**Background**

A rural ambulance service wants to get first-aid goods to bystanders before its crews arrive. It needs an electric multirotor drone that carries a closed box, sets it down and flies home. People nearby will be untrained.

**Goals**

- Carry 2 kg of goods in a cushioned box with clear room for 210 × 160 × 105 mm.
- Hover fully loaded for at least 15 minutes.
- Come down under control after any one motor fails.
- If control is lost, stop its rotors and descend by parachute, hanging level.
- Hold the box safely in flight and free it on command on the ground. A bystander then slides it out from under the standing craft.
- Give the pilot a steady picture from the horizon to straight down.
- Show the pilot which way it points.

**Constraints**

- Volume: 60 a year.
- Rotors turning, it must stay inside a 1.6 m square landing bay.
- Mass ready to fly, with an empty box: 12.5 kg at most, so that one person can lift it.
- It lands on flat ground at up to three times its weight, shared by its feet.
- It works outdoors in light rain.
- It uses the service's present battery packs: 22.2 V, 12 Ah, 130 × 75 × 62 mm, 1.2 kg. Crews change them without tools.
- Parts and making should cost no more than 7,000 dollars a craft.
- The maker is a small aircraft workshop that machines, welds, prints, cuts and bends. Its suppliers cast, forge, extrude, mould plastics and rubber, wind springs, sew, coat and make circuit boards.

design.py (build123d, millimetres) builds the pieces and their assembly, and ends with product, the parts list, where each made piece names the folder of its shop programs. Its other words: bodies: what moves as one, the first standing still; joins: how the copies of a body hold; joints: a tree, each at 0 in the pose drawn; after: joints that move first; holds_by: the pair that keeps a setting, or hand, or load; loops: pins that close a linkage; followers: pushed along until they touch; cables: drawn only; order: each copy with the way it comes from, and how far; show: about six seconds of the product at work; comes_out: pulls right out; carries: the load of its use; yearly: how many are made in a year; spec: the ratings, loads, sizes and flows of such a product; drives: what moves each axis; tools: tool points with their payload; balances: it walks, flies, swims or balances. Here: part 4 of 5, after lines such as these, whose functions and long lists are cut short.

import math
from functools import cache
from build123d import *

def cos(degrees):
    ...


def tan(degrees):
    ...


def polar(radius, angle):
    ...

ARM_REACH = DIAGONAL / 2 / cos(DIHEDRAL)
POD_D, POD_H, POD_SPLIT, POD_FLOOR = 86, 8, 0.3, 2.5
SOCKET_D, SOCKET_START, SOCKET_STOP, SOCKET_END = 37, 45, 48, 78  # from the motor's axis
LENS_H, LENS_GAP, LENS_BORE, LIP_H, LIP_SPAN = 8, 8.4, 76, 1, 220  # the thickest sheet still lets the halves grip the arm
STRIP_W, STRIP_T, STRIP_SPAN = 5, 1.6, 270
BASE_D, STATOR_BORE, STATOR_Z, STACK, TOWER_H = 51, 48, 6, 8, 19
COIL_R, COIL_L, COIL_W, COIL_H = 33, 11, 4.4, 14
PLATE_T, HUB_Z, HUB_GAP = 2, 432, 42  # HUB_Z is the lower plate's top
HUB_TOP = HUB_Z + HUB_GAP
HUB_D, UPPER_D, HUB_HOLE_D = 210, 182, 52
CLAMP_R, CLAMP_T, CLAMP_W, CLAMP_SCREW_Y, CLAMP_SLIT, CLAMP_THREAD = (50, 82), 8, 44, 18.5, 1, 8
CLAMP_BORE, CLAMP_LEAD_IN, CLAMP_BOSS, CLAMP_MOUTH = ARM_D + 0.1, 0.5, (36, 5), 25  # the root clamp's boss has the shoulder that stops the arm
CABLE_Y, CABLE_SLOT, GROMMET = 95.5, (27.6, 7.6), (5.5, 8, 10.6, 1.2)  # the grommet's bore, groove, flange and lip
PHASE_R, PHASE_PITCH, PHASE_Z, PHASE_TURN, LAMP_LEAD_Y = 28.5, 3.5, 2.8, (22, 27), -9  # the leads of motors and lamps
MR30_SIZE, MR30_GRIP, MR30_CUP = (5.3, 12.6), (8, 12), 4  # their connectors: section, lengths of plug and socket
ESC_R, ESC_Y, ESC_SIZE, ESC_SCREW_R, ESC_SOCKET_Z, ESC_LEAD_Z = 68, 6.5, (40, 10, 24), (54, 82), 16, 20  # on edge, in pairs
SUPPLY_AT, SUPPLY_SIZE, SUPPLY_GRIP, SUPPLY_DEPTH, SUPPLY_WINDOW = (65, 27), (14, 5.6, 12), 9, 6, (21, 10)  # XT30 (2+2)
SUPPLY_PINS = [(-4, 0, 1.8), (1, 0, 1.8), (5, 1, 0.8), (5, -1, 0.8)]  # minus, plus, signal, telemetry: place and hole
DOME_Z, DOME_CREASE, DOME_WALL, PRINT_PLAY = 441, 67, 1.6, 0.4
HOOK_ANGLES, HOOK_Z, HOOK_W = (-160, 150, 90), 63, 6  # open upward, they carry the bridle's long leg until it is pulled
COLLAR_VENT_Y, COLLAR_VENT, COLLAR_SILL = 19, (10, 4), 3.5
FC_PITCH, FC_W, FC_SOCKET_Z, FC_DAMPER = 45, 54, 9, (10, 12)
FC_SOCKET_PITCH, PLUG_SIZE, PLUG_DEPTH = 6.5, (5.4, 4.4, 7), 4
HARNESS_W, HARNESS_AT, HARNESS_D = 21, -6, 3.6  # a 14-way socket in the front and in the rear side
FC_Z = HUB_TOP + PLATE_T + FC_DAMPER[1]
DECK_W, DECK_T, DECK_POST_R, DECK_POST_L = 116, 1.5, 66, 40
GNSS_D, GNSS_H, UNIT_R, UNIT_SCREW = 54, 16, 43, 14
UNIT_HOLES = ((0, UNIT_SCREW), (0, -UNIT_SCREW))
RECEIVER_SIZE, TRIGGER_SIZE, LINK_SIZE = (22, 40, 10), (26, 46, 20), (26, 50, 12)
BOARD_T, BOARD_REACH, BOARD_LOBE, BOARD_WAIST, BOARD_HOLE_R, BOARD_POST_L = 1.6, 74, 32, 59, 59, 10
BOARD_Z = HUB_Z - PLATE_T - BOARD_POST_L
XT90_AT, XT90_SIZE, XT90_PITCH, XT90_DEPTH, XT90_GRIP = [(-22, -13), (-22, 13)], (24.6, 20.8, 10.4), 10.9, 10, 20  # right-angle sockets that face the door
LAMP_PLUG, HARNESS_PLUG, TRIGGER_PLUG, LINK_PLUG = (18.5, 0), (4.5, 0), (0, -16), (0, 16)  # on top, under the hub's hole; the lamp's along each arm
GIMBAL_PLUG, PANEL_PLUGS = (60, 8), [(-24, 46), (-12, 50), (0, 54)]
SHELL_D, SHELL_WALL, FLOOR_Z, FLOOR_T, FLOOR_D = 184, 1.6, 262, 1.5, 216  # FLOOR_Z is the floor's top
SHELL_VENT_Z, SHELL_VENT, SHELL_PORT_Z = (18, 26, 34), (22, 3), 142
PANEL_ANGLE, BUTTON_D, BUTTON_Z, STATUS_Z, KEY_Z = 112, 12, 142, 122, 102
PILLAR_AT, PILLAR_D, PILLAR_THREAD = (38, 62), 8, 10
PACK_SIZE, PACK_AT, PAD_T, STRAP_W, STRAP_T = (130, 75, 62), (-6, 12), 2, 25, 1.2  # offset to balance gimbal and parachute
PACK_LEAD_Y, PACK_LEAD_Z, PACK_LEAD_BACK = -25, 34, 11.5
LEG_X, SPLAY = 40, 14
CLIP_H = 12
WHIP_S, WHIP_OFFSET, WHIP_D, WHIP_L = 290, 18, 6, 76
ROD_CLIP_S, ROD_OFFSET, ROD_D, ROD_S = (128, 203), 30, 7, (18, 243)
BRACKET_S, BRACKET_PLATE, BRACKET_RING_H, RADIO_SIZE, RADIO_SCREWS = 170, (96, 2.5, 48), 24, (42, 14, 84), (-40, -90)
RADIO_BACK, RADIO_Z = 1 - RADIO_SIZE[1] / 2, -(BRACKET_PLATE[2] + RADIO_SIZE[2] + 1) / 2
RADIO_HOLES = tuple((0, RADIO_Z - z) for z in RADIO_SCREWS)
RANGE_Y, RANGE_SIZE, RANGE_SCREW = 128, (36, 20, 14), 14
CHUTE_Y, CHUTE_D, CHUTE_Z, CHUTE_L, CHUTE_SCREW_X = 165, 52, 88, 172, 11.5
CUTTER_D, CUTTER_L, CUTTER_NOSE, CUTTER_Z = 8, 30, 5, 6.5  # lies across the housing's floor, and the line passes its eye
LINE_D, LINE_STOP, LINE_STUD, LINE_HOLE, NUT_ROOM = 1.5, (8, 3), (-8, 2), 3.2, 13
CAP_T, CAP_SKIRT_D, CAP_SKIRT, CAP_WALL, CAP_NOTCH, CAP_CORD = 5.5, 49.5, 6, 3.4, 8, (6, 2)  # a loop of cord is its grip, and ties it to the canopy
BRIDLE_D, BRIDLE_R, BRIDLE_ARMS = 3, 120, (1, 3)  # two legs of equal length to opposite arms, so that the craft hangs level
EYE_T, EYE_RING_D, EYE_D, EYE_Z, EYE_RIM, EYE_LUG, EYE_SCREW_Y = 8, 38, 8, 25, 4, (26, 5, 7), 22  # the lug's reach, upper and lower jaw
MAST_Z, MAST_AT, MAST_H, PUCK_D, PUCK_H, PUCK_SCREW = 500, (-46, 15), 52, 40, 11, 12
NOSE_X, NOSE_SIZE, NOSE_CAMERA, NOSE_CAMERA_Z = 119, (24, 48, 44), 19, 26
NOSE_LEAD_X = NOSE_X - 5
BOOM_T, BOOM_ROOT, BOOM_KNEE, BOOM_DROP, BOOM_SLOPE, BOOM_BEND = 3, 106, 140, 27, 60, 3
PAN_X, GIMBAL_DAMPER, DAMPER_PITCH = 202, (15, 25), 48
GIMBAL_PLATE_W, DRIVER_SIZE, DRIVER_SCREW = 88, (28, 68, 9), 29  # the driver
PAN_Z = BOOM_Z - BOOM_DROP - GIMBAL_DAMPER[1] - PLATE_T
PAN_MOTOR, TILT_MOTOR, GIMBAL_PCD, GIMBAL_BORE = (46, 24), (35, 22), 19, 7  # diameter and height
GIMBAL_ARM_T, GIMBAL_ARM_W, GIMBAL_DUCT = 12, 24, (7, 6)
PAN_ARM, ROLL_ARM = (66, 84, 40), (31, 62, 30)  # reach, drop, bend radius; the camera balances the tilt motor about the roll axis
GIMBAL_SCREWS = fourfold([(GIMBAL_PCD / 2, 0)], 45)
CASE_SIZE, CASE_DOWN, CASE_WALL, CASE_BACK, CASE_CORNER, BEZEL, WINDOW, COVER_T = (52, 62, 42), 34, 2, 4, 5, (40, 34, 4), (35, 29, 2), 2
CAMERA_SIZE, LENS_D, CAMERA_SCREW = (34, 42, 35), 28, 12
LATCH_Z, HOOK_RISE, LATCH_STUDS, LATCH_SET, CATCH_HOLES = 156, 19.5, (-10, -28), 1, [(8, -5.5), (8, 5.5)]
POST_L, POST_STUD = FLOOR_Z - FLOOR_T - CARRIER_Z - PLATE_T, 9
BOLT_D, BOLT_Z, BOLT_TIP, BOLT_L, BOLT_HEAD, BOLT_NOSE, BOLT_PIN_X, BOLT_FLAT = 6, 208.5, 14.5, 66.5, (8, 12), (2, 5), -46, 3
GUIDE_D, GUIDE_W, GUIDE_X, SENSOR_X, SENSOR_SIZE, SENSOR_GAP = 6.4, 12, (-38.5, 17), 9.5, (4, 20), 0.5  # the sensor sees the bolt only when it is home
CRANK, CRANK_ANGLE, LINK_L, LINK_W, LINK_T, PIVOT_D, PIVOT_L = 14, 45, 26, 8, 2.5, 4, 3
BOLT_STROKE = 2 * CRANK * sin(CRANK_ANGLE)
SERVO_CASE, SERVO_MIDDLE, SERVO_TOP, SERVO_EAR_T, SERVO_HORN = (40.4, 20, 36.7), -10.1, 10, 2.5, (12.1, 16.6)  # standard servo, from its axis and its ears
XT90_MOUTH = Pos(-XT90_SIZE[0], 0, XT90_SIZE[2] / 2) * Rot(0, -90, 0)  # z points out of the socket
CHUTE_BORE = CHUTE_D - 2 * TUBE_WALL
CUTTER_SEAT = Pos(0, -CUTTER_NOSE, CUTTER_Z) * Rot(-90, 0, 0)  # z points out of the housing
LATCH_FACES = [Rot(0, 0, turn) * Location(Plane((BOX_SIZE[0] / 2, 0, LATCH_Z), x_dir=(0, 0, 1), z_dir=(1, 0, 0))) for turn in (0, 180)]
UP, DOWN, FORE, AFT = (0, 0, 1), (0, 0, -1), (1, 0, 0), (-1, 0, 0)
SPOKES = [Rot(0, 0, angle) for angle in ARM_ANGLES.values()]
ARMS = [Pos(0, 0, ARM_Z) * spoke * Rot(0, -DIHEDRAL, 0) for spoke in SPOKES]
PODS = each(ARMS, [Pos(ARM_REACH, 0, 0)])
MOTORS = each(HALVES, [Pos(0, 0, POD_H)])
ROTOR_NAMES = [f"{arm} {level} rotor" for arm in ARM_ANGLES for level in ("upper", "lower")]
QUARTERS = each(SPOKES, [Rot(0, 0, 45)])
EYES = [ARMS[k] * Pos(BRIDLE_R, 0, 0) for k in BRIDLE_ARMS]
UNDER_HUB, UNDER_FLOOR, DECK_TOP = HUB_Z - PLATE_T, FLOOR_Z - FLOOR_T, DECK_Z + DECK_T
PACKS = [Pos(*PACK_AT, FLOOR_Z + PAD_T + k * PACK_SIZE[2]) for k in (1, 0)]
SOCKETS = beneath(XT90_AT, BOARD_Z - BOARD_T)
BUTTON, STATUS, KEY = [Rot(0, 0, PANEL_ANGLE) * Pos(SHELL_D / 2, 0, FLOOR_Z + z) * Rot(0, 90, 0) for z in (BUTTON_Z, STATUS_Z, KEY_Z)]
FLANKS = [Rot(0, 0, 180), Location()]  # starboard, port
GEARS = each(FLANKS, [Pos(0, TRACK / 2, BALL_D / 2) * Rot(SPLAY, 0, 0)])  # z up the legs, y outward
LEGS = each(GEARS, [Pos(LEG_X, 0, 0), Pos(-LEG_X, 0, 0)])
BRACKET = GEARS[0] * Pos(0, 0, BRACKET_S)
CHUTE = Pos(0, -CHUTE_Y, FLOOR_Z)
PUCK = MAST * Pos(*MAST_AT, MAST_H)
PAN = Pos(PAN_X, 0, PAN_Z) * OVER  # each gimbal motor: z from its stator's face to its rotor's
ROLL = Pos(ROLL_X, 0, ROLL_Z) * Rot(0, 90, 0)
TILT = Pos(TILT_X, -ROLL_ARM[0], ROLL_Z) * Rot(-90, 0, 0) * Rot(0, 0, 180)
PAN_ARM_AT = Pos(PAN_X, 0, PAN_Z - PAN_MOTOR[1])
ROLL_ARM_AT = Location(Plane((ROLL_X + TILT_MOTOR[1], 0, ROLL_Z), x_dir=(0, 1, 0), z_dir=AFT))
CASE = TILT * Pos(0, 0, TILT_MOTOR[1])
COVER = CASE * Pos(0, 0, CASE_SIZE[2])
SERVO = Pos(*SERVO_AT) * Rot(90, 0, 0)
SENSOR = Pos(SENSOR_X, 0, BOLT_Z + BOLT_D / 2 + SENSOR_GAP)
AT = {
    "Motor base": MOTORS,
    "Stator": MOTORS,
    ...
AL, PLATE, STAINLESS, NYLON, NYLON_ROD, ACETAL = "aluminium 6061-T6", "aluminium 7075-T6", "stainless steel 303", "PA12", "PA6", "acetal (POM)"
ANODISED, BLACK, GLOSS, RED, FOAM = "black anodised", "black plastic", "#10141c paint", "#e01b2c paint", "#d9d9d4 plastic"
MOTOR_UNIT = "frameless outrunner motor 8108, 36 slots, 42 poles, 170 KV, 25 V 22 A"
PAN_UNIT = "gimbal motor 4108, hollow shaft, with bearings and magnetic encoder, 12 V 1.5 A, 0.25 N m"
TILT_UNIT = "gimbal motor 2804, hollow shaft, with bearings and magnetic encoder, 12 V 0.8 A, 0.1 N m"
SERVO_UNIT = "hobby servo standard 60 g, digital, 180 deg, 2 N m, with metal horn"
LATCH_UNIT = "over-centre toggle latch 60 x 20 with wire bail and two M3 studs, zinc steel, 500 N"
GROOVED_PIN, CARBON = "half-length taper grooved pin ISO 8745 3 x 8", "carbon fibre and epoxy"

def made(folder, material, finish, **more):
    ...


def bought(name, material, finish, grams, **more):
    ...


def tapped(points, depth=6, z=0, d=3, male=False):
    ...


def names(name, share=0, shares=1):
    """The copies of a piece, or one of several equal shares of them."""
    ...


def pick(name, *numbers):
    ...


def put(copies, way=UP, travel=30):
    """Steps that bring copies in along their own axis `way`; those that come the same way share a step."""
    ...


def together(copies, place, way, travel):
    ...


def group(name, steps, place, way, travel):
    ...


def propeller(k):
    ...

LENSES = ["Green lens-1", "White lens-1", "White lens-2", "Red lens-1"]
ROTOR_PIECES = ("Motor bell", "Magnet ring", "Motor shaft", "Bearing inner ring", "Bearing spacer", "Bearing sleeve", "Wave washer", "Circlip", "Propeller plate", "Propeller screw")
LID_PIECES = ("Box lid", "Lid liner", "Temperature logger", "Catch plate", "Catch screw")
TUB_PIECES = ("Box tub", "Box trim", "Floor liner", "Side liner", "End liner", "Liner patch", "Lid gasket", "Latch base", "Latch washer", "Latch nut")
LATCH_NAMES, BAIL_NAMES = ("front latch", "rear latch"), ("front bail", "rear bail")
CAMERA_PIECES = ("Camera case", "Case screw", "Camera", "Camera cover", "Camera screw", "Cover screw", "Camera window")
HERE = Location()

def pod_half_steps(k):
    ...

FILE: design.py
def arm_steps(k):
    lens = put([LENSES[k]]) + put(names("Lamp strip", k, 4), UP, 10)
    eye = [step for n, arm in enumerate(BRIDLE_ARMS) if arm == k for step in put(pick("Bridle eye", n + 1), DOWN, 90) + put(pick("Eye screw", n + 1), UP, 15)]
    return [*put(names("Arm", k, 4)), *eye, *put(names("Arm bush", k, 4), DOWN, 10), *put(names("Socket cushion", k, 4), DOWN, 20),
            *[step for copy in names("Phase socket", k, 4) + names("Phase plug", k, 8) for step in put([copy], DOWN, 20)],
            *group(f"lower pod {k + 1}", pod_half_steps(2 * k + 1), PODS[k], DOWN, 40), *group(f"lamp {k + 1}", lens, PODS[k], UP, 20),
            *group(f"upper pod {k + 1}", pod_half_steps(2 * k), PODS[k], UP, 40), *put(names("Pod screw", k, 4), UP, 20)]


def gear_steps(k):
    own, gear = lambda name: names(name, k, 2), GEARS[k]
    tees, bolts, nuts = own("Skid tee"), own("Leg bolt"), own("Leg nut")
    steps = [*put(own("Skid")), *put(tees[:1], FORE, 260), *put(tees[1:], AFT, 260), *put(own("Ferrule"), UP, 40), *put(own("Ball foot"), UP, 35),
             *put(own("Leg"), UP, 40), *put(bolts[:2]), *put(nuts[:2], UP, 10)]
    if k == 0:
        steps += put(pick("Rod clip", 1), UP, 300) + together(["Radio bracket-1"], gear, UP, 350) + put(pick("Rod clip", 2), UP, 230) + put("Rod aerial", DOWN, 230)
        steps += put("Telemetry radio") + put("Radio screw", UP, 12) + put(pick("Clip screw", 5, 6, 11, 12), UP, 12)
    steps += together(own("Leg brace"), gear, UP, 220) + together(own("Whip clip"), gear, UP, 140) + put(own("Whip aerial"), DOWN, 80)
    return steps + together(own("Leg socket"), gear, UP, 40) + put(bolts[2:]) + put(nuts[2:], UP, 10) + put(pick("Clip screw", 2 * k + 1, 2 * k + 2, 2 * k + 7, 2 * k + 8), UP, 12)


def clamp_screws(top):
    """The clamps' screws that go in from above, or from below."""
    return [copy for name in ("Clamp screw", "Arm pin screw", "Pinch screw") for copy, place in zip(names(name), AT[name]) if (place.position.Z > HUB_TOP) == top]


def clamp_steps(k):
    clamp = (names("Root clamp") + names("Arm clamp"))[k]
    return group(f"clamp {k + 1}", put([clamp]) + put(pick("Clamp dowel", k + 1), DOWN, 10), HERE, UP, 50)


upper_hub = [*put("Upper hub plate"), *put("Controller damper"), *put(names("Damper screw", 0, 2), UP, 10), *put("Deck post"), *put(names("Deck screw", 0, 2), UP, 12)]
board = [*put("Distribution board"), *put("Battery socket"), *put("Supply socket", UP, 10), *put("Branch fuse", UP, 10)]
floor = [*put("Floor"), *put("Floor edging", DOWN, 10), *put("Range sensor"), *put("Sensor screw", UP, 10)]
deck = [*put("Deck"), *put(["Satellite receiver-1", "Control receiver-1", "Parachute trigger-1", "Video link-1"]), *put("Unit screw", UP, 10)]
shell = [*put("Shell"), *put("Door insert", UP, 10), *put("Status lamp", DOWN, 12), *put("Arming button", UP, 25), *put("Parachute switch", UP, 25), *put("Button nut", UP, 20)]
release = [*put("Release frame"), {"put": ["Release bolt-1"], "path": [[GUIDE_X[0] - BOLT_TIP - 1, 0, 0], [0, -40, 0]]}, *together(["Servo case-1", "Servo horn-1"], HERE, UP, 40),
           *put(pick("Servo washer", 1, 2, 3), UP, 10), {"put": ["Servo washer-4"], "path": [[0, -5, 0], [10, 0, 0], [0, -40, 0]]}, *put("Servo screw", UP, 12),
           *together(["Release link-1"], HERE, UP, 30), *put("Pivot screw", UP, 10), *put("Bolt sensor", UP, 15), *put("Carrier plate", DOWN), *put("Frame screw", UP, 12), *put("Bumper", UP, 10)]
camera = [*put("Camera cover"), *put("Camera", UP, 40), *put("Camera screw", UP, 10)]
gimbal = [*put("Gimbal plate"), *put("Cable bush", UP, 10), *together(["Pan stator-1", "Pan rotor-1"], PAN, UP, 30), *put("Pan screw", UP, 10), *put("Gimbal driver"), *put("Driver screw", UP, 10),
          *put("Gimbal damper"), *put(names("Mount screw", 0, 2), UP, 10), *put("Pan arm", DOWN), *put(names("Gimbal arm screw", 0, 4), UP, 15),
          *together(["Gimbal stator-1", "Gimbal rotor-1"], ROLL, UP, 30), *put(names("Gimbal arm screw", 1, 4), UP, 15), *put("Roll arm", DOWN), *put(names("Gimbal arm screw", 2, 4), UP, 15),
          *together(["Gimbal stator-2", "Gimbal rotor-2"], TILT, UP, 30), *put(names("Gimbal arm screw", 3, 4), UP, 15), *put("Camera case"), *put("Case screw", UP, 45),
          *group("camera", camera, COVER, UP, 45), *put("Cover screw", UP, 12), *put("Camera window", UP, 10)]
launcher = [*put("Spring housing"), *put("Line cutter"), *put("Launcher spring", UP, 100), *put("Piston"), {"put": ["Piston tether-1"], "in_place": "tied"},
            *put("Fuse line", UP, 130), *put("Line nut", UP, 12), *put("Launcher tube", UP, 40), *put("Canopy", UP, 160),
            *group("cap", put("Launcher cap") + put("Cap ring", DOWN, 10), HERE, UP, 30)]
lid = [*put("Box lid"), *put("Catch plate"), *put("Catch screw", UP, 10), *put("Lid liner", DOWN), *put("Temperature logger")]
latches = lambda k: together([f"Latch {part}-{k + 1}" for part in ("base", "hasp", "bail")], LATCH_FACES[k], UP, 20)
box = [*put("Box tub"), *put("Box trim", DOWN), *latches(0), *latches(1), *put("Latch washer", UP, 10), *put("Latch nut", UP, 10), *put("End liner", UP, 20), *put("Liner patch", DOWN, 10),
       *together(names("Side liner"), HERE, UP, 150), *put("Floor liner", UP, 150), *put("Lid gasket"), {"group": "lid", "steps": lid},
       {"put": ["@lid"], "from": UP, "travel": 40, "aside": {"Latch bail-1": [8, 0, 0], "Latch bail-2": [-8, 0, 0]}}]
drawn = {copy: [-BOLT_STROKE, 0, 0] for copy in ("Release bolt-1", "Release link-1", *names("Pivot screw"), "Servo horn-1")}  # the servo draws the bolt

ORDER = [
    *put("Lower hub plate"), *put("Hub edging", UP, 10), *put("Window edging", UP, 10), *put("Centre edging", UP, 10), *put("Hub grommet", UP, 10),
    *put("Pillar", DOWN), *put(names("Pillar screw", 0, 2), UP, 15), *put("Board post", DOWN), *put(names("Board screw", 0, 2), UP, 10),
    *group("collar", put("Collar") + put("Dome insert", UP, 10), HERE, UP, 30), *put("Collar screw", UP, 12), *put("Launcher band"), *put("Band foot screw", UP, 12),
    *[step for k in range(8) for step in clamp_steps(k)], *put(clamp_screws(False), UP, 12),
    *[step for k in range(4) for step in group(f"arm {k + 1}", arm_steps(k), ARMS[k], FORE, 80)],
    *put("Speed controller"), *put("Controller screw", UP, 10), *put(names("Phase plug", 1, 2), DOWN, 8),
    *group("board", board, HERE, DOWN, 170), *put(names("Board screw", 1, 2), UP, 10), *put("Supply plug"), *group("upper hub", upper_hub, HERE, UP, 30), *put(clamp_screws(True), UP, 35),
    *group("shell", shell, HERE, DOWN, 180), *group("floor", floor, HERE, DOWN, 30), *put("Shell screw", UP, 12), *put("Carrier post", DOWN, 15),
    *[step for k in range(2) for step in group(f"skid frame {k + 1}", gear_steps(k), FLANKS[k], (0, 1, 0), 80)], *put("Socket screw", UP, 12),
    *put("Flight controller"), *put(names("Damper screw", 1, 2), UP, 10), *put("Lead plug", UP, 60), *put("Harness plug", UP, 60), *group("deck", deck, HERE, UP, 30), *put(names("Deck screw", 1, 2), UP, 12),
    *put("Gimbal boom", DOWN), *put("Boom grommet", UP, 60), *group("nose", put("Nose block") + put("Nose insert", UP, 10) + put("Nose camera", UP, 15), HERE, UP, 30), *put("Nose screw", UP, 15),
    *group("gimbal", gimbal, HERE, FORE, 150), *put(names("Mount screw", 1, 2), UP, 10), *put("Dome", UP, 120), *put("Dome screw", UP, 12),
    *group("launcher", launcher, HERE, UP, 280), *put("Brace screw", UP, 20), *put("Brace nut", UP, 10),
    *group("mast", put("Aerial mast") + put("Satellite aerial") + put("Aerial screw", UP, 10), HERE, UP, 50), *put("Band screw", UP, 12), *put("Safety pin", UP, 70),
    *put("Battery pad", AFT, 170), *put(pick("Battery", 2), AFT, 170), *put(pick("Battery", 1), AFT, 170), {"put": ["Battery strap-1"], "in_place": "threaded"},
    *put("Battery plug", UP, 90), *put("Battery door", AFT, 40), *put("Door screw", UP, 12),
    *group("release", release, HERE, DOWN, 30), *put(names("Pillar screw", 1, 2), UP, 15),
    {"group": "box", "steps": box}, {"put": ["@box"], "from": DOWN, "travel": 40, "aside": drawn},
    *[step for k in range(8) for step in together([propeller(k)], MOTORS[k], UP, 20) + put(names("Propeller plate", k, 8), UP, 10) + put(names("Propeller screw", k, 8), UP, 20)],
]


def lead(d, finish, *runs):
    """A cable along straight runs (body, place, corners); a corner is rounded to its fourth number, or to a little over three diameters."""
    route = [(body, (place * Pos(*p[:3])).position, p[3] if len(p) > 3 else 3.15 * d) for body, place, points in runs for p in points]
    ways = [(b[1] - a[1]).normalized() for a, b in zip(route, route[1:])]
    through = [(route[0][0], route[0][1], ways[0])]
    for (body, corner, radius), into, out in zip(route[1:], ways, ways[1:]):
        half = into.get_angle(out) / 2
        if half < 1:
            through.append((body, corner, into))
            continue
        middle = corner + (out - into).normalized() * radius * (1 / cos(half) - 1)
        through += [(body, corner - into * radius * tan(half), into), (body, middle, (into + out).normalized()), (body, corner + out * radius * tan(half), out)]
    through.append((route[-1][0], route[-1][1], ways[-1]))
    through = [a for a, b in zip(through, through[1:]) if (a[1] - b[1]).length > 0.5] + through[-1:]
    return {"d": d, "finish": finish, "through": [[body, [round(v, 2) for v in point], [round(v, 4) for v in way]] for body, point, way in through]}


def twin(d, *runs):
    """A red and a black cable side by side, d wide together: the supply with its signals, and the return."""
    across, red, black = Vector(1, 2, 3), [], []
    for body, point, way in lead(d, None, *runs)["through"]:
        across = (across - Vector(way) * across.dot(Vector(way))).normalized()
        for through, side in ((red, 1), (black, -1)):
            through.append([body, [round(v, 2) for v in Vector(point) + across * (side * d / 4)], way])
    return [{"d": d / 2, "finish": "red plastic", "through": red}, {"d": d / 2, "finish": "black plastic", "through": black}]


def fixed(*points, on=HERE):
    return "airframe", on, points


def arm_leads(k):
    """From one pod through its arm, where they take a quarter turn: six phases, plugged at both ends, and the lamp's lead. Then the controllers' supply leads."""
    leads, quarter, mouth = [], QUARTERS[k], CLAMP_R[0] - CLAMP_T / 2 - CLAMP_BOSS[1]
    for side, turn in zip((1, -1), PHASE_TURN):
        for y in (-PHASE_PITCH, 0, PHASE_PITCH):
            level = HUB_Z + ESC_SOCKET_Z + y
            leads.append(lead(2.6, "black rubber", fixed((-PHASE_R, y, side * (POD_H + STATOR_Z + (STACK - COIL_H) / 2)), (-PHASE_R, y, side * PHASE_Z),
                                                         (MR30_GRIP[0] - MR30_CUP - SOCKET_STOP, y, side * PHASE_Z), on=PODS[k])))
            leads.append(lead(2.6, "black rubber", fixed((MR30_CUP - MR30_GRIP[1] - SOCKET_STOP, y, side * PHASE_Z), (-100, y, side * PHASE_Z), on=PODS[k]),
                              fixed((ARM_REACH / 2, y, side * PHASE_Z), on=ARMS[k] * Rot(45, 0, 0)), fixed((2 * mouth, -side * PHASE_Z, y), (turn / cos(45) + side * PHASE_Z, -side * PHASE_Z, y), on=ARMS[k]),
                              fixed((turn, side * ESC_Y, level), (ESC_R - ESC_SIZE[0] / 2 - MR30_GRIP[0] + MR30_CUP, side * ESC_Y, level), on=quarter)))
        for (x, _, _), d, finish in zip(SUPPLY_PINS, (3.2, 3.2, 2), ("black rubber", "red rubber", "white plastic")):
            x, level = SUPPLY_AT[0] + x, HUB_Z + ESC_LEAD_Z
            leads.append(lead(d, finish, fixed((x, side * (ESC_Y + ESC_SIZE[1] / 2), level), (x, side * SUPPLY_AT[1], level), (x, side * SUPPLY_AT[1], BOARD_Z + SUPPLY_SIZE[2] + SUPPLY_GRIP), on=quarter)))
    strip_end = polar(LENS_BORE / 2 - STRIP_T / 2, -STRIP_SPAN / 2)
    return leads + twin(2, fixed((*strip_end, 0), (strip_end[0], LAMP_LEAD_Y, 0), on=PODS[k]), fixed((mouth - 6, LAMP_LEAD_Y, 0), on=ARMS[k]),
                        fixed((mouth - 12, LAMP_LEAD_Y + 2, HUB_Z + 8), (*LAMP_PLUG, HUB_Z + 4), (*LAMP_PLUG, BOARD_Z), on=SPOKES[k]))


def battery_lead(pack, socket, pole):
    """From the pack's rear end up behind the door, and forward into its plug."""
    plug, behind = socket * XT90_MOUTH, -PACK_SIZE[0] / 2 - PACK_LEAD_BACK
    y = PACK_LEAD_Y + pole * 3.5
    return lead(5, "red rubber" if pole < 0 else "black rubber", fixed((-PACK_SIZE[0] / 2, y, PACK_LEAD_Z), (behind, y, PACK_LEAD_Z + 12), (behind, y, PACK_LEAD_Z + 26), on=pack),
                fixed((0, -pole * XT90_PITCH / 2, plug.position.X - PACK_AT[0] - behind), (0, -pole * XT90_PITCH / 2, XT90_GRIP), on=plug))


def bridle(eye, x, out, lean, *way):
    """One leg: from the canopy through the cap's notch, and in a spliced loop through an eye."""
    loop = 3.2 * BRIDLE_D
    return lead(BRIDLE_D, "black fabric", fixed((x, CHUTE_BORE / 2 - CAP_WALL - 0.5 - CHUTE_Y, RIM_Z + 1.7), (x, CHUTE_D / 2 + out - CHUTE_Y, RIM_Z + 1.7), *way),
                fixed((loop, 0, 22), (loop, 0, 0), (-loop, 0, 0), (-loop, 0, 20), (0.6 * loop, 0, 32), on=eye * Pos(0, 0, EYE_Z) * Rot(lean, 0, 0)))


def round_the_dome(start, end, step=30):
    r = HUB_D / 2 + BRIDLE_D / 2 + 0.3
    return [(*polar(r / cos(step / 2), angle), DOME_Z + HOOK_Z, r - 6) for angle in range(start, end - 1, -step)]


def harness(angle):
    """From the board through the hub's hole and a window, in a slack loop to the flight controller."""
    turn = FC_W / 2 + 19
    return lead(HARNESS_D, "grey plastic", fixed((*HARNESS_PLUG, BOARD_Z), (*HARNESS_PLUG, HUB_Z + 20), (turn, HARNESS_AT, HUB_TOP - 6), (turn, HARNESS_AT, FC_PLUG_Z),
                                                 (FC_PLUG_R, HARNESS_AT, FC_PLUG_Z), on=Rot(0, 0, angle)))


def video_lead(d, y, port, *start):
    """From a camera up through the lower hub plate, straight to the video link."""
    return lead(d, "black plastic", fixed(*start, (CABLE_Y, y, PORT_Z), (CABLE_Y, y, HUB_TOP), (DECK_W / 2 + 18, port, FC_PLUG_Z + 6), (DECK_W / 2 + 18, port, UNIT_PLUG_Z), (LINK_FACE, port, UNIT_PLUG_Z)))


def deck_lead(angle, face, turn_at, y=0):
    """From a unit on the deck round the deck's edge, or through its slot, to the flight controller."""
    return twin(3, fixed((face, y, UNIT_PLUG_Z), (turn_at, y, UNIT_PLUG_Z), (turn_at, y, FC_PLUG_Z), (FC_PLUG_R, y, FC_PLUG_Z), on=Rot(0, 0, angle)))


def riser(x, side, number):
    """From under the floor, up the shell's recess and through the hub, to one of the flight controller's sockets."""
    return fixed((x, side * CABLE_Y, UNDER_FLOOR - 14), (x, side * CABLE_Y, FC_PLUG_Z), (number * FC_SOCKET_PITCH, side * (FC_PLUG_R + 16), FC_PLUG_Z), (number * FC_SOCKET_PITCH, side * FC_PLUG_R, FC_PLUG_Z))


def whip_lead(leg):
    """The front whips serve the video link, the rear ones the control receiver."""
    gear, fore = LEGS[leg], 1 if LEGS[leg].position.X > 0 else -1
    side, end = 1 if leg > 1 else -1, (LINK_SIZE if fore > 0 else RECEIVER_SIZE)[1] / 2
    return lead(1.8, "black plastic", fixed((0, WHIP_OFFSET, WHIP_S + CLIP_H / 2), (0, WHIP_OFFSET, WHIP_S + 30), on=gear),
                fixed((fore * (LEG_X + 15), side * 150, 372), (fore * (LEG_X + 10), side * 118, 392), (fore * 10, side * CABLE_Y, 408), (fore * 10, side * CABLE_Y, FC_PLUG_Z + 6),
                      (fore * UNIT_R, side * 70, UNIT_PLUG_Z), (fore * UNIT_R, side * end, UNIT_PLUG_Z)))


def gimbal_lead(y, ends_at):
    """From the gimbal's driver through the hollow shafts and the arms' ducts, to the roll motor, the tilt motor or the camera."""
    mid, (reach, drop, bend) = GIMBAL_ARM_T / 2, PAN_ARM
    runs = [fixed((PAN_X, y, PAN_Z + PLATE_T + 4), (PAN_X, y, PAN_Z + PLATE_T))]
    last = drop - (GIMBAL_PCD / 2 if ends_at == "roll" else 0)
    runs.append(("pan arm", PAN_ARM_AT, [(0, y, -mid), (-reach - mid, y, -mid, bend), (-reach - mid, y, -last)] + [(-reach, y, -last)] * (ends_at == "roll")))
    if ends_at != "roll":
        reach, drop, bend = ROLL_ARM
        last = drop - (GIMBAL_PCD / 2 if ends_at == "tilt" else 0)
        runs.append(("roll arm", ROLL_ARM_AT, [(y, 0, -mid - y), (y - reach - mid, 0, -mid - y, bend - y), (y - reach - mid, 0, -last, 4.8)] + [(1 - reach, 0, -last)] * (ends_at == "tilt")))
    if ends_at == "camera":
        runs.append(("camera", CASE, [(0, 0, 0), (0, 0, CASE_SIZE[2] - CAMERA_SIZE[2])]))
    return twin(1.5, *runs)


FC_PLUG_R, FC_PLUG_Z, UNIT_PLUG_Z, BOARD_FACE = FC_W / 2 - PLUG_DEPTH, FC_Z + FC_SOCKET_Z, DECK_TOP + 6, BOARD_Z - BOARD_T
PORT_Z, DRIVER_Z, RIM_Z, VENT_Z = FLOOR_Z + SHELL_PORT_Z, PAN_Z + PLATE_T + 8, FLOOR_Z + CHUTE_Z + CHUTE_L, HUB_Z + COLLAR_SILL + COLLAR_VENT[1] / 2
LINK_FACE, RECEIVER_FACE, TRIGGER_FACE = [UNIT_R + size[0] / 2 for size in (LINK_SIZE, RECEIVER_SIZE, TRIGGER_SIZE)]

# Supply. Two 6S packs in parallel, each with its own protection and its own XT90 (10 AWG), feed the distribution board; pulling both plugs cuts all rails but the trigger's.
#   22.2 V, 60 A in a loaded hover, held by the flight controller to 75 A in a climb and 140 A for seconds: eight 40 A speed controllers (14 AWG, 22 A each at most). Each plugs into the board by an XT30 (2+2), which also carries
#     its signal and reports its current, and has three phases (16 AWG, an MR30 at each end) to its motor. Each controller's branch has its own 30 A fuse on the board: one for all would drop the craft.
#   Five branches, each behind its own 2 A fuse:
#     5 V, 2 A, twice: rails A and B, each by its own harness to one of the flight controller's two inputs; either alone carries it. Its current-limited ports feed the satellite receiver and aerial,
#       control receiver, telemetry radio, range sensor, bolt sensor and status lamp, so a short in one of their leads leaves it running.
#     12 V, 2 A: video link, which feeds the nose camera and takes both video signals directly; four lamps; the charger of the trigger's cell.
#     6.5 V, 2 A: the release servo, through the flight controller's servo rail. The controller won't take off unless the bolt sensor reads home.
#     22.2 V: gimbal driver, which feeds the pan, roll and tilt motors, their encoders and the camera.
#   3.7 V, the trigger unit's own cell, through the key switch on the port side: the parachute's line cutter (1 A for 2 ms).
# The harnesses and the leads to nose camera and gimbal driver are sheathed cables of several cores, the video leads screened; the aerials' leads are coaxial.
# Stop. The eight motor signals pass two gates on the board, one on rail A for the upper motors and one on rail B for the lower. No software is in the way of either stop:
#   the latching arming button opens the gates while it is in, and the parachute trigger shuts them before it fires the cutter. Without a signal the speed controllers stop and brake their rotors.
#   The pilot's stop switch reaches the trigger straight from the control receiver. The button only permits a start, which the pilot gives from a distance. No axis has a holding brake.
# On the ground the key switch is off and the safety pin is through tube and piston.
CABLES = [
    *[cable for k in range(4) for cable in arm_leads(k)],
    # batteries
    *[battery_lead(pack, socket, pole) for pack, socket in zip(PACKS, SOCKETS) for pole in (1, -1)],
    # the two harnesses, and the units on the deck to the flight controller
    harness(0), harness(180),
    *deck_lead(0, LINK_FACE, DECK_W / 2 + 9, 2 * FC_SOCKET_PITCH), *deck_lead(90, GNSS_D / 2, UNIT_R),
    *deck_lead(180, RECEIVER_FACE, DECK_W / 2 + 9, 2 * FC_SOCKET_PITCH), *deck_lead(-90, TRIGGER_FACE, DECK_W / 2 + 9, FC_SOCKET_PITCH),
    # the board to the video link (12 V) and to the trigger (motor cut, key switch, charge); the control receiver to the trigger
    *twin(3, fixed((*LINK_PLUG, BOARD_Z), (*LINK_PLUG, HUB_Z + 28), (DECK_W / 2 + 9, 7, HUB_TOP - 6), (DECK_W / 2 + 9, 7, UNIT_PLUG_Z), (LINK_FACE, 7, UNIT_PLUG_Z))),
    *twin(3, fixed((*TRIGGER_PLUG, BOARD_Z), (*TRIGGER_PLUG, HUB_Z + 30), (0, -DECK_W / 2 - 9, HUB_TOP - 6), (0, -DECK_W / 2 - 9, UNIT_PLUG_Z), (0, -TRIGGER_FACE, UNIT_PLUG_Z))),
    *twin(2, fixed((6 - UNIT_R, -RECEIVER_SIZE[1] / 2, UNIT_PLUG_Z + 1), (6 - UNIT_R, -UNIT_R, UNIT_PLUG_Z + 1), (-TRIGGER_SIZE[1] / 2, -UNIT_R, UNIT_PLUG_Z + 1))),
    # button, status lamp and key switch
    *[cable for place, depth, plug in zip((BUTTON, STATUS, KEY), (19, 9, 19), PANEL_PLUGS)
      for cable in twin(2, fixed((0, 0, -depth), (0, 0, -depth - 6), on=place), fixed((*plug, BOARD_FACE - 13), (*plug, BOARD_FACE)))],
    # whips, telemetry radio and its rod aerial
    *[whip_lead(leg) for leg in range(4)],
    *twin(3, fixed((16, RADIO_BACK, -40), (16, RADIO_BACK - 14, -40), on=BRACKET), riser(-5, -1, -1)),
    lead(1.8, "black plastic", fixed((LEG_X, ROD_OFFSET, ROD_S[0]), (LEG_X, ROD_OFFSET, -2, 12), (LEG_X + 45, ROD_OFFSET + 8, -2, 18), (LEG_X + 45, ROD_OFFSET + 6, 32, 18),
                                     (LEG_X + 16, 20, 66, 10), (14, 2, 42), (14, 1, BRACKET_S + RADIO_Z - RADIO_SIZE[2] / 2), on=GEARS[0])),
    # range sensor, release servo and bolt sensor
    *twin(3, fixed((5, RANGE_Y - RANGE_SIZE[1] / 2, UNDER_FLOOR - 11)), riser(5, 1, 1)),
    *twin(3, fixed((SERVO_MIDDLE + SERVO_CASE[0] / 2, 0, SERVO_TOP - SERVO_CASE[2] + 4), (60, 0, SERVO_TOP - SERVO_CASE[2] + 4), on=SERVO), riser(-5, 1, -2)),
    *twin(2, fixed((0, 0, SENSOR_SIZE[1]), (0, 0, SENSOR_SIZE[1] + 12), on=SENSOR), riser(0, 1, -1)),
    # line cutter and satellite aerial
    *twin(2, fixed((0, 0, CUTTER_L), (0, 0, CUTTER_L + 10), on=CHUTE * CUTTER_SEAT),
          fixed((2, -CABLE_Y, FLOOR_Z + CUTTER_Z), (2, -CABLE_Y, FC_PLUG_Z - 6), (14, -76, UNIT_PLUG_Z - 20), (14, -76, UNIT_PLUG_Z), (14, -TRIGGER_FACE, UNIT_PLUG_Z))),
    lead(1.8, "black plastic", fixed((-PUCK_D / 2, 0, 3), (-PUCK_D / 2 - 16, -2, 3, 12), (-PUCK_D / 2 - 16, -2, -36, 16), on=PUCK),
         fixed((-COLLAR_VENT_Y - 3, -122, HUB_Z + 56), (-COLLAR_VENT_Y, -116, VENT_Z), (-COLLAR_VENT_Y, -93, VENT_Z), (-COLLAR_VENT_Y, -93, FC_PLUG_Z - 12), (-28, -64, FC_PLUG_Z),
               (-28, -64, UNIT_PLUG_Z - 3), (-28, -28, UNIT_PLUG_Z - 3), (*polar(GNSS_D / 2, -135), UNIT_PLUG_Z - 3))),
    # the canopy's bridle, whose short leg has its spare length packed in the tube, and the cord that ties the cap to the canopy
    bridle(EYES[0], -1.6, 10, -60), bridle(EYES[1], 1.6, 14, -65, *round_the_dome(-135, -285)),
    lead(1.5, "white fabric", fixed(*[(side * CAP_CORD[0], -CHUTE_Y, RIM_Z + z) for side, z in ((1, 1.5), (1, CAP_T + 7), (-1, CAP_T + 7), (-1, 1.5))])),
    # nose camera and gimbal
    video_lead(1.6, 1.4, 1.4, (NOSE_X + 1, 0, HUB_Z + NOSE_CAMERA_Z), (NOSE_LEAD_X, 0, HUB_Z + NOSE_CAMERA_Z), (NOSE_LEAD_X, 0, PORT_Z)),
    video_lead(2.4, -1.2, -6, (PAN_X - DRIVER_SIZE[0] / 2, -GIMBAL_PLUG[1], DRIVER_Z), (BOOM_KNEE + 10, -GIMBAL_PLUG[1], DRIVER_Z, 30), (NOSE_X, -GIMBAL_PLUG[1], PORT_Z, 30)),
    lead(3, "black plastic", fixed((*GIMBAL_PLUG, BOARD_FACE), (*GIMBAL_PLUG, PORT_Z), (NOSE_X, GIMBAL_PLUG[1], PORT_Z, 30), (BOOM_KNEE + 10, GIMBAL_PLUG[1], DRIVER_Z, 30),
                                   (PAN_X - DRIVER_SIZE[0] / 2, GIMBAL_PLUG[1], DRIVER_Z))),
    *twin(1.5, fixed((DRIVER_SIZE[0] / 2, 0, DRIVER_Z), (32, 0, DRIVER_Z), (32, 0, PAN_Z - 5), (PAN_MOTOR[0] / 2, 0, PAN_Z - 5), on=Pos(PAN_X, 0, 0))),
    *gimbal_lead(-1.7, "roll"), *gimbal_lead(1.7, "tilt"), *gimbal_lead(0, "camera"),
]

product = {
    "name": "Medical delivery multicopter, coaxial X8",
    "yearly": 60,
    "pieces": {
        "Motor base": made("motor_base", AL, ANODISED),
        "Stator": bought(MOTOR_UNIT, "copper on silicon steel", "copper", 108),
        "Bearing outer ring": {"bought": "BEARING 6801"},
        "Bearing inner ring": {"bought": "BEARING 6801"},
        "Bearing spacer": made("bearing_spacer", STAINLESS, "stainless steel"),
        "Bearing sleeve": made("bearing_sleeve", AL, "aluminium"),
        "Wave washer": bought("wave spring washer 12.2 x 14.5, three waves, 50 N at 1.0 high", "spring steel", "blackened steel", 0.2, flexible=True),
        "Motor bell": made("motor_bell", AL, ANODISED),
        "Magnet ring": bought(MOTOR_UNIT, "steel and NdFeB", "blackened steel", 46),
        "Motor shaft": made("motor_shaft", STAINLESS, "stainless steel"),
        "Circlip": bought("shaft circlip DIN 471 12 x 1, groove 11.5 x 1.1", "spring steel", "blackened steel", 0.5, flexible=True),
        "Motor screw": {"bought": "ISO7380 M4x10"},
        "Propeller CCW": bought("carbon propeller 26 x 8.5 inch, CCW", CARBON, "#24262a plastic", 68),
        "Propeller CW": bought("carbon propeller 26 x 8.5 inch, CW", CARBON, "#24262a plastic", 68),
        "Propeller plate": made("propeller_plate", PLATE, ANODISED),
        "Propeller screw": {"bought": "ISO7380 M3x16"},
        "Pod half": made("pod_half", AL, ANODISED),
        "Pod dowel": bought(GROOVED_PIN, "steel", "zinc steel", 0.4),
        "Pod screw": {"bought": "ISO4762 M3x16"},
        "Green lens": made("lamp_lens", "acrylic", "#63c94a plastic"),
        "White lens": made("lamp_lens", "acrylic", "#c9cdd0 plastic"),
        "Red lens": made("lamp_lens", "acrylic", "#c4505a plastic"),
        "Lamp strip": bought("LED strip 5 mm, 12 V 1 W, self-adhesive", "polyimide", "white plastic", 2),
        "Phase plug": bought("MR30 three-pole cable plug, 15 A, 30 A peak", "PA6", "yellow plastic", 1.2),
        "Phase socket": bought("MR30 three-pole cable socket, 15 A, 30 A peak", "PA6", "yellow plastic", 1.2),
        "Socket cushion": made("socket_cushion", "foam", FOAM),
        "Arm": bought("roll-wrapped carbon tube 30 x 26, cut to 408, drilled and painted", CARBON, RED, 111),
        "Arm bush": made("arm_bush", NYLON_ROD, BLACK),
        "Bridle eye": made("bridle_eye", AL, ANODISED),
        "Eye screw": {"bought": "ISO4762 M3x12"},
        "Root clamp": made("root_clamp", AL, ANODISED),
        "Arm clamp": made("arm_clamp", AL, ANODISED),
        "Clamp dowel": bought(GROOVED_PIN, "steel", "zinc steel", 0.4),
        "Pinch screw": {"bought": "ISO4762 M3x30"},
        "Arm pin screw": {"bought": "ISO7380 M3x12"},
        "Clamp screw": {"bought": "ISO7380 M3x8"},
        "Lower hub plate": made("lower_hub_plate", PLATE, ANODISED),
        "Upper hub plate": made("upper_hub_plate", PLATE, ANODISED),
        "Hub grommet": bought("rubber grommet 5.5 x 8, for 2 mm panel", "rubber", "black rubber", 0.2),
        "Hub edging": bought("rubber grommet strip for 2 mm panel, 64 long", "rubber", "black rubber", 0.4),
        "Window edging": bought("rubber grommet strip for 2 mm panel, 54 long", "rubber", "black rubber", 0.3),
        "Centre edging": bought("rubber grommet strip for 2 mm panel, 163 long", "rubber", "black rubber", 1),
        "Speed controller": bought("brushless speed controller 40 A, 6S, 25 V, with telemetry and MR30 socket, potted in a heat-sink case", "aluminium", "#2b4a8a paint", 26, threads=tapped([(r - ESC_R, 0) for r in ESC_SCREW_R])),
        "Controller screw": {"bought": "ISO7380 M3x6"},
        "Collar": made("collar", NYLON, BLACK),
        "Collar screw": {"bought": "TAPPING 2.9x9.5"},
        "Dome": made("dome", NYLON, "#ecebf0 paint"),
        "Dome insert": {"bought": "INSERT M3x6"},
        "Dome screw": {"bought": "ISO7380 M3x8"},
        "Controller damper": bought("rubber vibration mount 10 x 12, M3 tapped both ends", "rubber", "black rubber", 2, threads=tapped([(0, 0)], 5) + tapped([(0, 0)], -5, FC_DAMPER[1])),
        "Damper screw": {"bought": "ISO7380 M3x6"},
        "Flight controller": bought("flight controller 5 V 3 W, with two supply inputs, current-limited ports, inertial unit, compass and barometer", "PC", "#e0701c plastic", 58),
        "Lead plug": bought("keyed crimp plug for signal leads, 2 A a pin", "PA6", "white plastic", 0.2),
        "Harness plug": bought("keyed crimp plug, 14-way, latching, 2 A a pin", "PA6", "white plastic", 0.6),
        "Deck post": bought("aluminium round spacer M3 x 40, threaded, outside 6", "aluminium", "aluminium", 2.4, threads=tapped([(0, 0)], DECK_POST_L)),
        "Deck screw": {"bought": "ISO7380 M3x8"},
        "Deck": made("deck", PLATE, ANODISED),
        "Satellite receiver": bought("RTK satellite receiver with aerial, 5 V 0.8 W", "ABS", "#d5d7da plastic", 42, threads=tapped(UNIT_HOLES)),
        "Control receiver": bought("radio control receiver 2.4 GHz, two aerial ports, 5 V 0.5 W", "ABS", BLACK, 12, threads=tapped(UNIT_HOLES)),
        "Parachute trigger": bought("parachute trigger unit with fall sensor, motor-cut output and protected 3.7 V cell", "ABS", "#d8b020 plastic", 38, threads=tapped(UNIT_HOLES)),
        "Video link": bought("video and LTE data link, two camera inputs, two aerial ports, 12 V 5 W", "aluminium", "aluminium", 34, threads=tapped(UNIT_HOLES)),
        "Unit screw": {"bought": "ISO7380 M3x6"},
        "Board post": bought("aluminium round spacer M3 x 10, threaded, outside 6", "aluminium", "aluminium", 0.6, threads=tapped([(0, 0)], BOARD_POST_L)),
        "Board screw": {"bought": "ISO7380 M3x6"},
        "Distribution board": made("distribution_board", "FR4", "green plastic"),
        "Battery socket": bought("XT90PW right-angle board connector, male, 45 A, 90 A peak", "PA6", "yellow plastic", 8),
        "Battery plug": bought("XT90-S cable connector, female, anti-spark, 45 A, 90 A peak", "PA6", "yellow plastic", 8),
        "Supply socket": bought("XT30 (2+2) upright board connector, female, 15 A, 30 A peak", "PA6", "yellow plastic", 1.5),
        "Supply plug": bought("XT30 (2+2) cable connector, male, 15 A, 30 A peak", "PA6", "yellow plastic", 1.2),
        "Branch fuse": bought("surface-mount fuse 10 x 3 x 3, 30 A, 32 V", "FR4", "white plastic", 0.3),
        "Pillar": made("pillar", AL, ANODISED, threads=tapped([(0, 0)], PILLAR_THREAD, d=4)),
        "Pillar screw": {"bought": "ISO7380 M4x10"},
        "Floor": made("floor", PLATE, ANODISED),
        "Floor edging": bought("rubber grommet strip for 1.5 mm panel, 64 long", "rubber", "black rubber", 0.4),
        "Shell": made("shell", NYLON, GLOSS),
        "Shell screw": {"bought": "TAPPING 2.9x9.5"},
        "Arming button": bought("panel push button 12 mm, latching, sealed, 24 V 0.1 A", "aluminium", "#c8202c anodised", 4, threads=tapped([(0, 0)], -12, d=BUTTON_D, male=True)),
        "Parachute switch": bought("panel key switch 12 mm, sealed, 24 V 1 A", "zinc", "nickel", 9, threads=tapped([(0, 0)], -12, d=BUTTON_D, male=True)),
        "Button nut": bought("panel nut M12 x 0.75", "brass", "nickel", 1.4, threads=tapped([(0, 0)], 3, d=BUTTON_D)),
        "Status lamp": {"bought": "LED 5"},

        "Battery door": made("battery_door", NYLON, GLOSS),
        "Door insert": {"bought": "INSERT M3x6"},
        "Door screw": bought("knurled thumb screw M3 x 8, with collar, head 12 x 7.5", "stainless steel", "blackened steel", 3.4, threads=tapped([(0, 0)], -8, male=True)),
        "Battery pad": made("battery_pad", "rubber EPDM", "black rubber"),
        "Battery": bought("semi-solid lithium polymer battery pack 6S 22.2 V 12 Ah, 120 A, with protection board and thermistor", "lithium polymer", "#2f6f4f plastic", 1190),
        "Battery strap": bought("hook-and-loop battery strap 25 x 600", "fabric", "black fabric", 12),
        "Skid": bought("roll-wrapped carbon tube 12 x 10, cut to 530", CARBON, BLACK, 28),
        "Skid tee": made("skid_tee", NYLON, BLACK),
        "Ferrule": made("ferrule", NYLON_ROD, BLACK),
        "Ball foot": made("ball_foot", "rubber EPDM", "black rubber"),
        "Leg": bought("roll-wrapped carbon tube 16 x 14, cut to 405 and drilled", CARBON, BLACK, 30),
        "Leg socket": made("leg_socket", AL, ANODISED),
        "Leg bolt": {"bought": "ISO4762 M3x25"},
        "Leg nut": {"bought": "ISO10511 M3"},
        "Socket screw": {"bought": "ISO7380 M3x8"},
        "Leg brace": made("leg_brace", NYLON, BLACK),
        "Brace screw": {"bought": "ISO7380 M4x16"},
        "Brace nut": {"bought": "ISO10511 M4"},
        "Whip clip": made("whip_clip", NYLON, BLACK),
        "Whip aerial": bought("whip aerial 6 x 76, LTE and 2.4 GHz", "ABS", "#4a4642 plastic", 4),
        "Rod clip": made("rod_clip", NYLON, BLACK),
        "Rod aerial": bought("dipole aerial 7 x 228, 900 MHz", "ABS", BLACK, 14),
        "Radio bracket": made("radio_bracket", NYLON, "#6f6d6a plastic"),
        "Telemetry radio": bought("telemetry radio 900 MHz, 5 V 2 W", "aluminium", "#4c4c4e paint", 45, threads=tapped(RADIO_HOLES)),
        "Radio screw": {"bought": "ISO7380 M3x8"},
        "Clip screw": {"bought": "TAPPING 2.9x13"},
        "Range sensor": bought("laser range sensor 12 m, 5 V 0.6 W", "ABS", BLACK, 12, threads=tapped([(RANGE_SCREW, 0), (-RANGE_SCREW, 0)])),
        "Sensor screw": {"bought": "ISO7380 M3x6"},
        "Spring housing": made("spring_housing", AL, "#55565a anodised"),
        "Line cutter": bought("pyrotechnic line cutter 8 x 30, for wire rope to 2 mm, fires in 2 ms at 3.7 V 1 A", "stainless steel", "stainless steel", 7),
        "Launcher spring": made("launcher_spring", "spring steel", "blackened steel"),
        "Piston": made("piston", ACETAL, "white plastic"),
        "Fuse line": bought("stainless wire rope 1.5 mm, 1.3 kN, with swaged stop and swaged M3 stud", "stainless steel", "stainless steel", 2.5, threads=tapped([(0, 0)], -LINE_STUD[0], LINE_STUD[0], male=True)),
        "Line nut": {"bought": "ISO10511 M3"},
        "Piston tether": bought("braided polyethylene cord 2 mm, 2 kN", "fabric", "white fabric", 0.6),
        "Launcher tube": made("launcher_tube", AL, "#2a2c32 anodised"),
        "Canopy": bought("press-packed rescue canopy 4 m2, 15 kg, with lines and a two-leg bridle of 3 mm Dyneema, 9 kN a leg, spliced eyes", "fabric", "#f07818 fabric", 170),
        "Launcher cap": made("launcher_cap", ACETAL, "#c8202c plastic"),
        "Cap ring": {"bought": "ORING 46x2"},
        "Launcher band": made("launcher_band", NYLON, BLACK),
        "Safety pin": bought("ball detent pin 4 x 55 with pull ring", "stainless steel", "stainless steel", 7.5),
        "Band foot screw": {"bought": "TAPPING 2.9x9.5"},
        "Band screw": {"bought": "TAPPING 2.9x13"},
        "Aerial mast": made("aerial_mast", NYLON, BLACK),
        "Satellite aerial": bought("active satellite aerial 40 mm, for heading", "ABS", BLACK, 18, threads=tapped([(0, PUCK_SCREW), (0, -PUCK_SCREW)])),
        "Aerial screw": {"bought": "ISO7380 M3x8"},
        "Nose block": made("nose_block", NYLON, BLACK),
        "Nose insert": {"bought": "INSERT M3x6"},
        "Nose screw": {"bought": "ISO7380 M3x10"},
        "Nose camera": bought("pilot camera 19 mm, 12 V 1 W", "ABS", BLACK, 7),
        "Gimbal boom": made("gimbal_boom", "aluminium 5052-H32", ANODISED),
        "Boom grommet": bought("rubber grommet 5.5 x 8, for 5 mm panel", "rubber", "black rubber", 0.2),
        "Gimbal damper": bought("rubber vibration mount 15 x 25, M3 tapped both ends", "rubber", "#77787a rubber", 5, threads=tapped([(0, 0)], 5) + tapped([(0, 0)], -5, GIMBAL_DAMPER[1])),
        "Mount screw": {"bought": "ISO7380 M3x6"},
        "Gimbal plate": made("gimbal_plate", PLATE, ANODISED),
        "Cable bush": bought("rubber cable grommet bush 5.5 x 8, push-in", "rubber", "black rubber", 0.2),
        "Gimbal driver": bought("three-axis gimbal controller board in a case, for 6S, 25 V 2 A", "ABS", BLACK, 20, threads=tapped([(0, DRIVER_SCREW), (0, -DRIVER_SCREW)])),
        "Driver screw": {"bought": "ISO7380 M3x6"},
        "Pan stator": bought(PAN_UNIT, "aluminium and copper", ANODISED, 55, threads=tapped(GIMBAL_SCREWS, 5, d=2.5)),
        "Pan rotor": bought(PAN_UNIT, "aluminium and steel", ANODISED, 35, threads=tapped(GIMBAL_SCREWS, -5, PAN_MOTOR[1], 2.5)),
        "Pan screw": {"bought": "ISO7380 M2.5x6"},
        "Pan arm": made("pan_arm", NYLON, BLACK),
        "Gimbal stator": bought(TILT_UNIT, "aluminium and copper", ANODISED, 28, threads=tapped(GIMBAL_SCREWS, 5, d=2.5)),
        "Gimbal rotor": bought(TILT_UNIT, "aluminium and steel", ANODISED, 18, threads=tapped(GIMBAL_SCREWS, -5, TILT_MOTOR[1], 2.5)),
        "Roll arm": made("roll_arm", NYLON, "#3a3c40 plastic"),
        "Gimbal arm screw": {"bought": "ISO4762 M2.5x10"},
        "Camera case": made("camera_case", NYLON, BLACK),
        "Case screw": {"bought": "ISO7380 M2.5x8"},
        "Camera": bought("camera block 4K with inertial sensor, 12 V 3 W", "aluminium", "#303236 paint", 60, threads=tapped([(0, CAMERA_SCREW), (0, -CAMERA_SCREW)])),
        "Camera cover": made("camera_cover", NYLON, BLACK),
        "Camera screw": {"bought": "ISO7380 M3x6"},
        "Cover screw": {"bought": "TAPPING 2.9x9.5"},
        "Camera window": bought("optical window 35 x 29 x 2", "glass", "clear", 5),
        "Carrier post": made("carrier_post", AL, ANODISED, threads=tapped([(0, 0)], POST_STUD - 1.5, POST_L + 1.5, 4, male=True)),
        "Carrier plate": made("carrier_plate", PLATE, ANODISED),
        "Bumper": made("bumper", "foam", "black rubber"),
        "Release frame": made("release_frame", NYLON, BLACK),
        "Frame screw": {"bought": "TAPPING 2.9x9.5"},
        "Servo case": bought(SERVO_UNIT, "PA6-GF30", BLACK, 56),
        "Servo washer": {"bought": "ISO7089 M3"},
        "Servo screw": {"bought": "TAPPING 2.9x9.5"},
        "Servo horn": bought(SERVO_UNIT, "aluminium", "#2b4a8a paint", 4, threads=tapped([(CRANK, 0)], SERVO_HORN[1] - SERVO_HORN[0], SERVO_HORN[0])),
        "Release bolt": made("release_bolt", STAINLESS, "stainless steel"),
        "Bolt sensor": bought("inductive proximity sensor 4 x 20, range 1 mm, 5 V 0.05 W", "stainless steel", "stainless steel", 1.5),
        "Release link": made("release_link", PLATE, ANODISED),
        "Pivot screw": bought("shoulder screw 4 x 3, M3", "stainless steel", "stainless steel", 1.2, threads=tapped([(0, 0)], -4, -PIVOT_L, male=True)),
        "Box tub": made("box_tub", NYLON, RED),
        "Box trim": made("box_trim", NYLON, "white plastic"),
        "Box lid": made("box_lid", NYLON, RED),
        "Floor liner": made("floor_liner", "foam", FOAM),
        "Lid liner": made("lid_liner", "foam", FOAM),
        "Lid gasket": made("lid_gasket", "foam", "black rubber"),
        "Side liner": made("side_liner", "foam", FOAM),
        "End liner": made("end_liner", "foam", FOAM),
        "Liner patch": made("liner_patch", "foam", FOAM),
        "Temperature logger": bought("temperature and shock logger, sealed and self-powered", "ABS", "white plastic", 22),
        "Latch base": bought(LATCH_UNIT, "zinc steel", "zinc steel", 5.5, threads=tapped([(x, 0) for x in LATCH_STUDS], -8, male=True)),
        "Latch hasp": bought(LATCH_UNIT, "zinc steel", "zinc steel", 6.6),
        "Latch bail": bought(LATCH_UNIT, "zinc steel", "zinc steel", 3.1),
        "Latch washer": {"bought": "ISO7089 M3"},
        "Latch nut": {"bought": "ISO10511 M3"},
        "Catch plate": bought("catch plate for toggle latch 60, 20 wide, zinc steel, 500 N", "zinc steel", "zinc steel", 2.5),
        "Catch screw": {"bought": "TAPPING 2.9x9.5"},
    },
    "bodies": {
        "airframe": ["Lower hub plate-1"],
        **{name: [propeller(k), *(copy for piece in ROTOR_PIECES for copy in names(piece, k, 8))] for k, name in enumerate(ROTOR_NAMES)},
        "pan arm": ["Pan arm-1", "Pan rotor-1", "Gimbal stator-1", *names("Gimbal arm screw", 0, 2)],
        "roll arm": ["Roll arm-1", "Gimbal rotor-1", "Gimbal stator-2", *names("Gimbal arm screw", 1, 2)],
        "camera": ["Gimbal rotor-2", *(copy for piece in CAMERA_PIECES for copy in names(piece))],
        "crank": ["Servo horn-1", "Pivot screw-1"],
        "link": ["Release link-1"],
        "bolt": ["Release bolt-1", "Pivot screw-2"],
        "lid": [copy for piece in LID_PIECES for copy in names(piece)],
        "tub": [copy for piece in TUB_PIECES for copy in names(piece)],
        **{name: names("Latch hasp", k, 2) for k, name in enumerate(LATCH_NAMES)},
        **{name: names("Latch bail", k, 2) for k, name in enumerate(BAIL_NAMES)},
    },
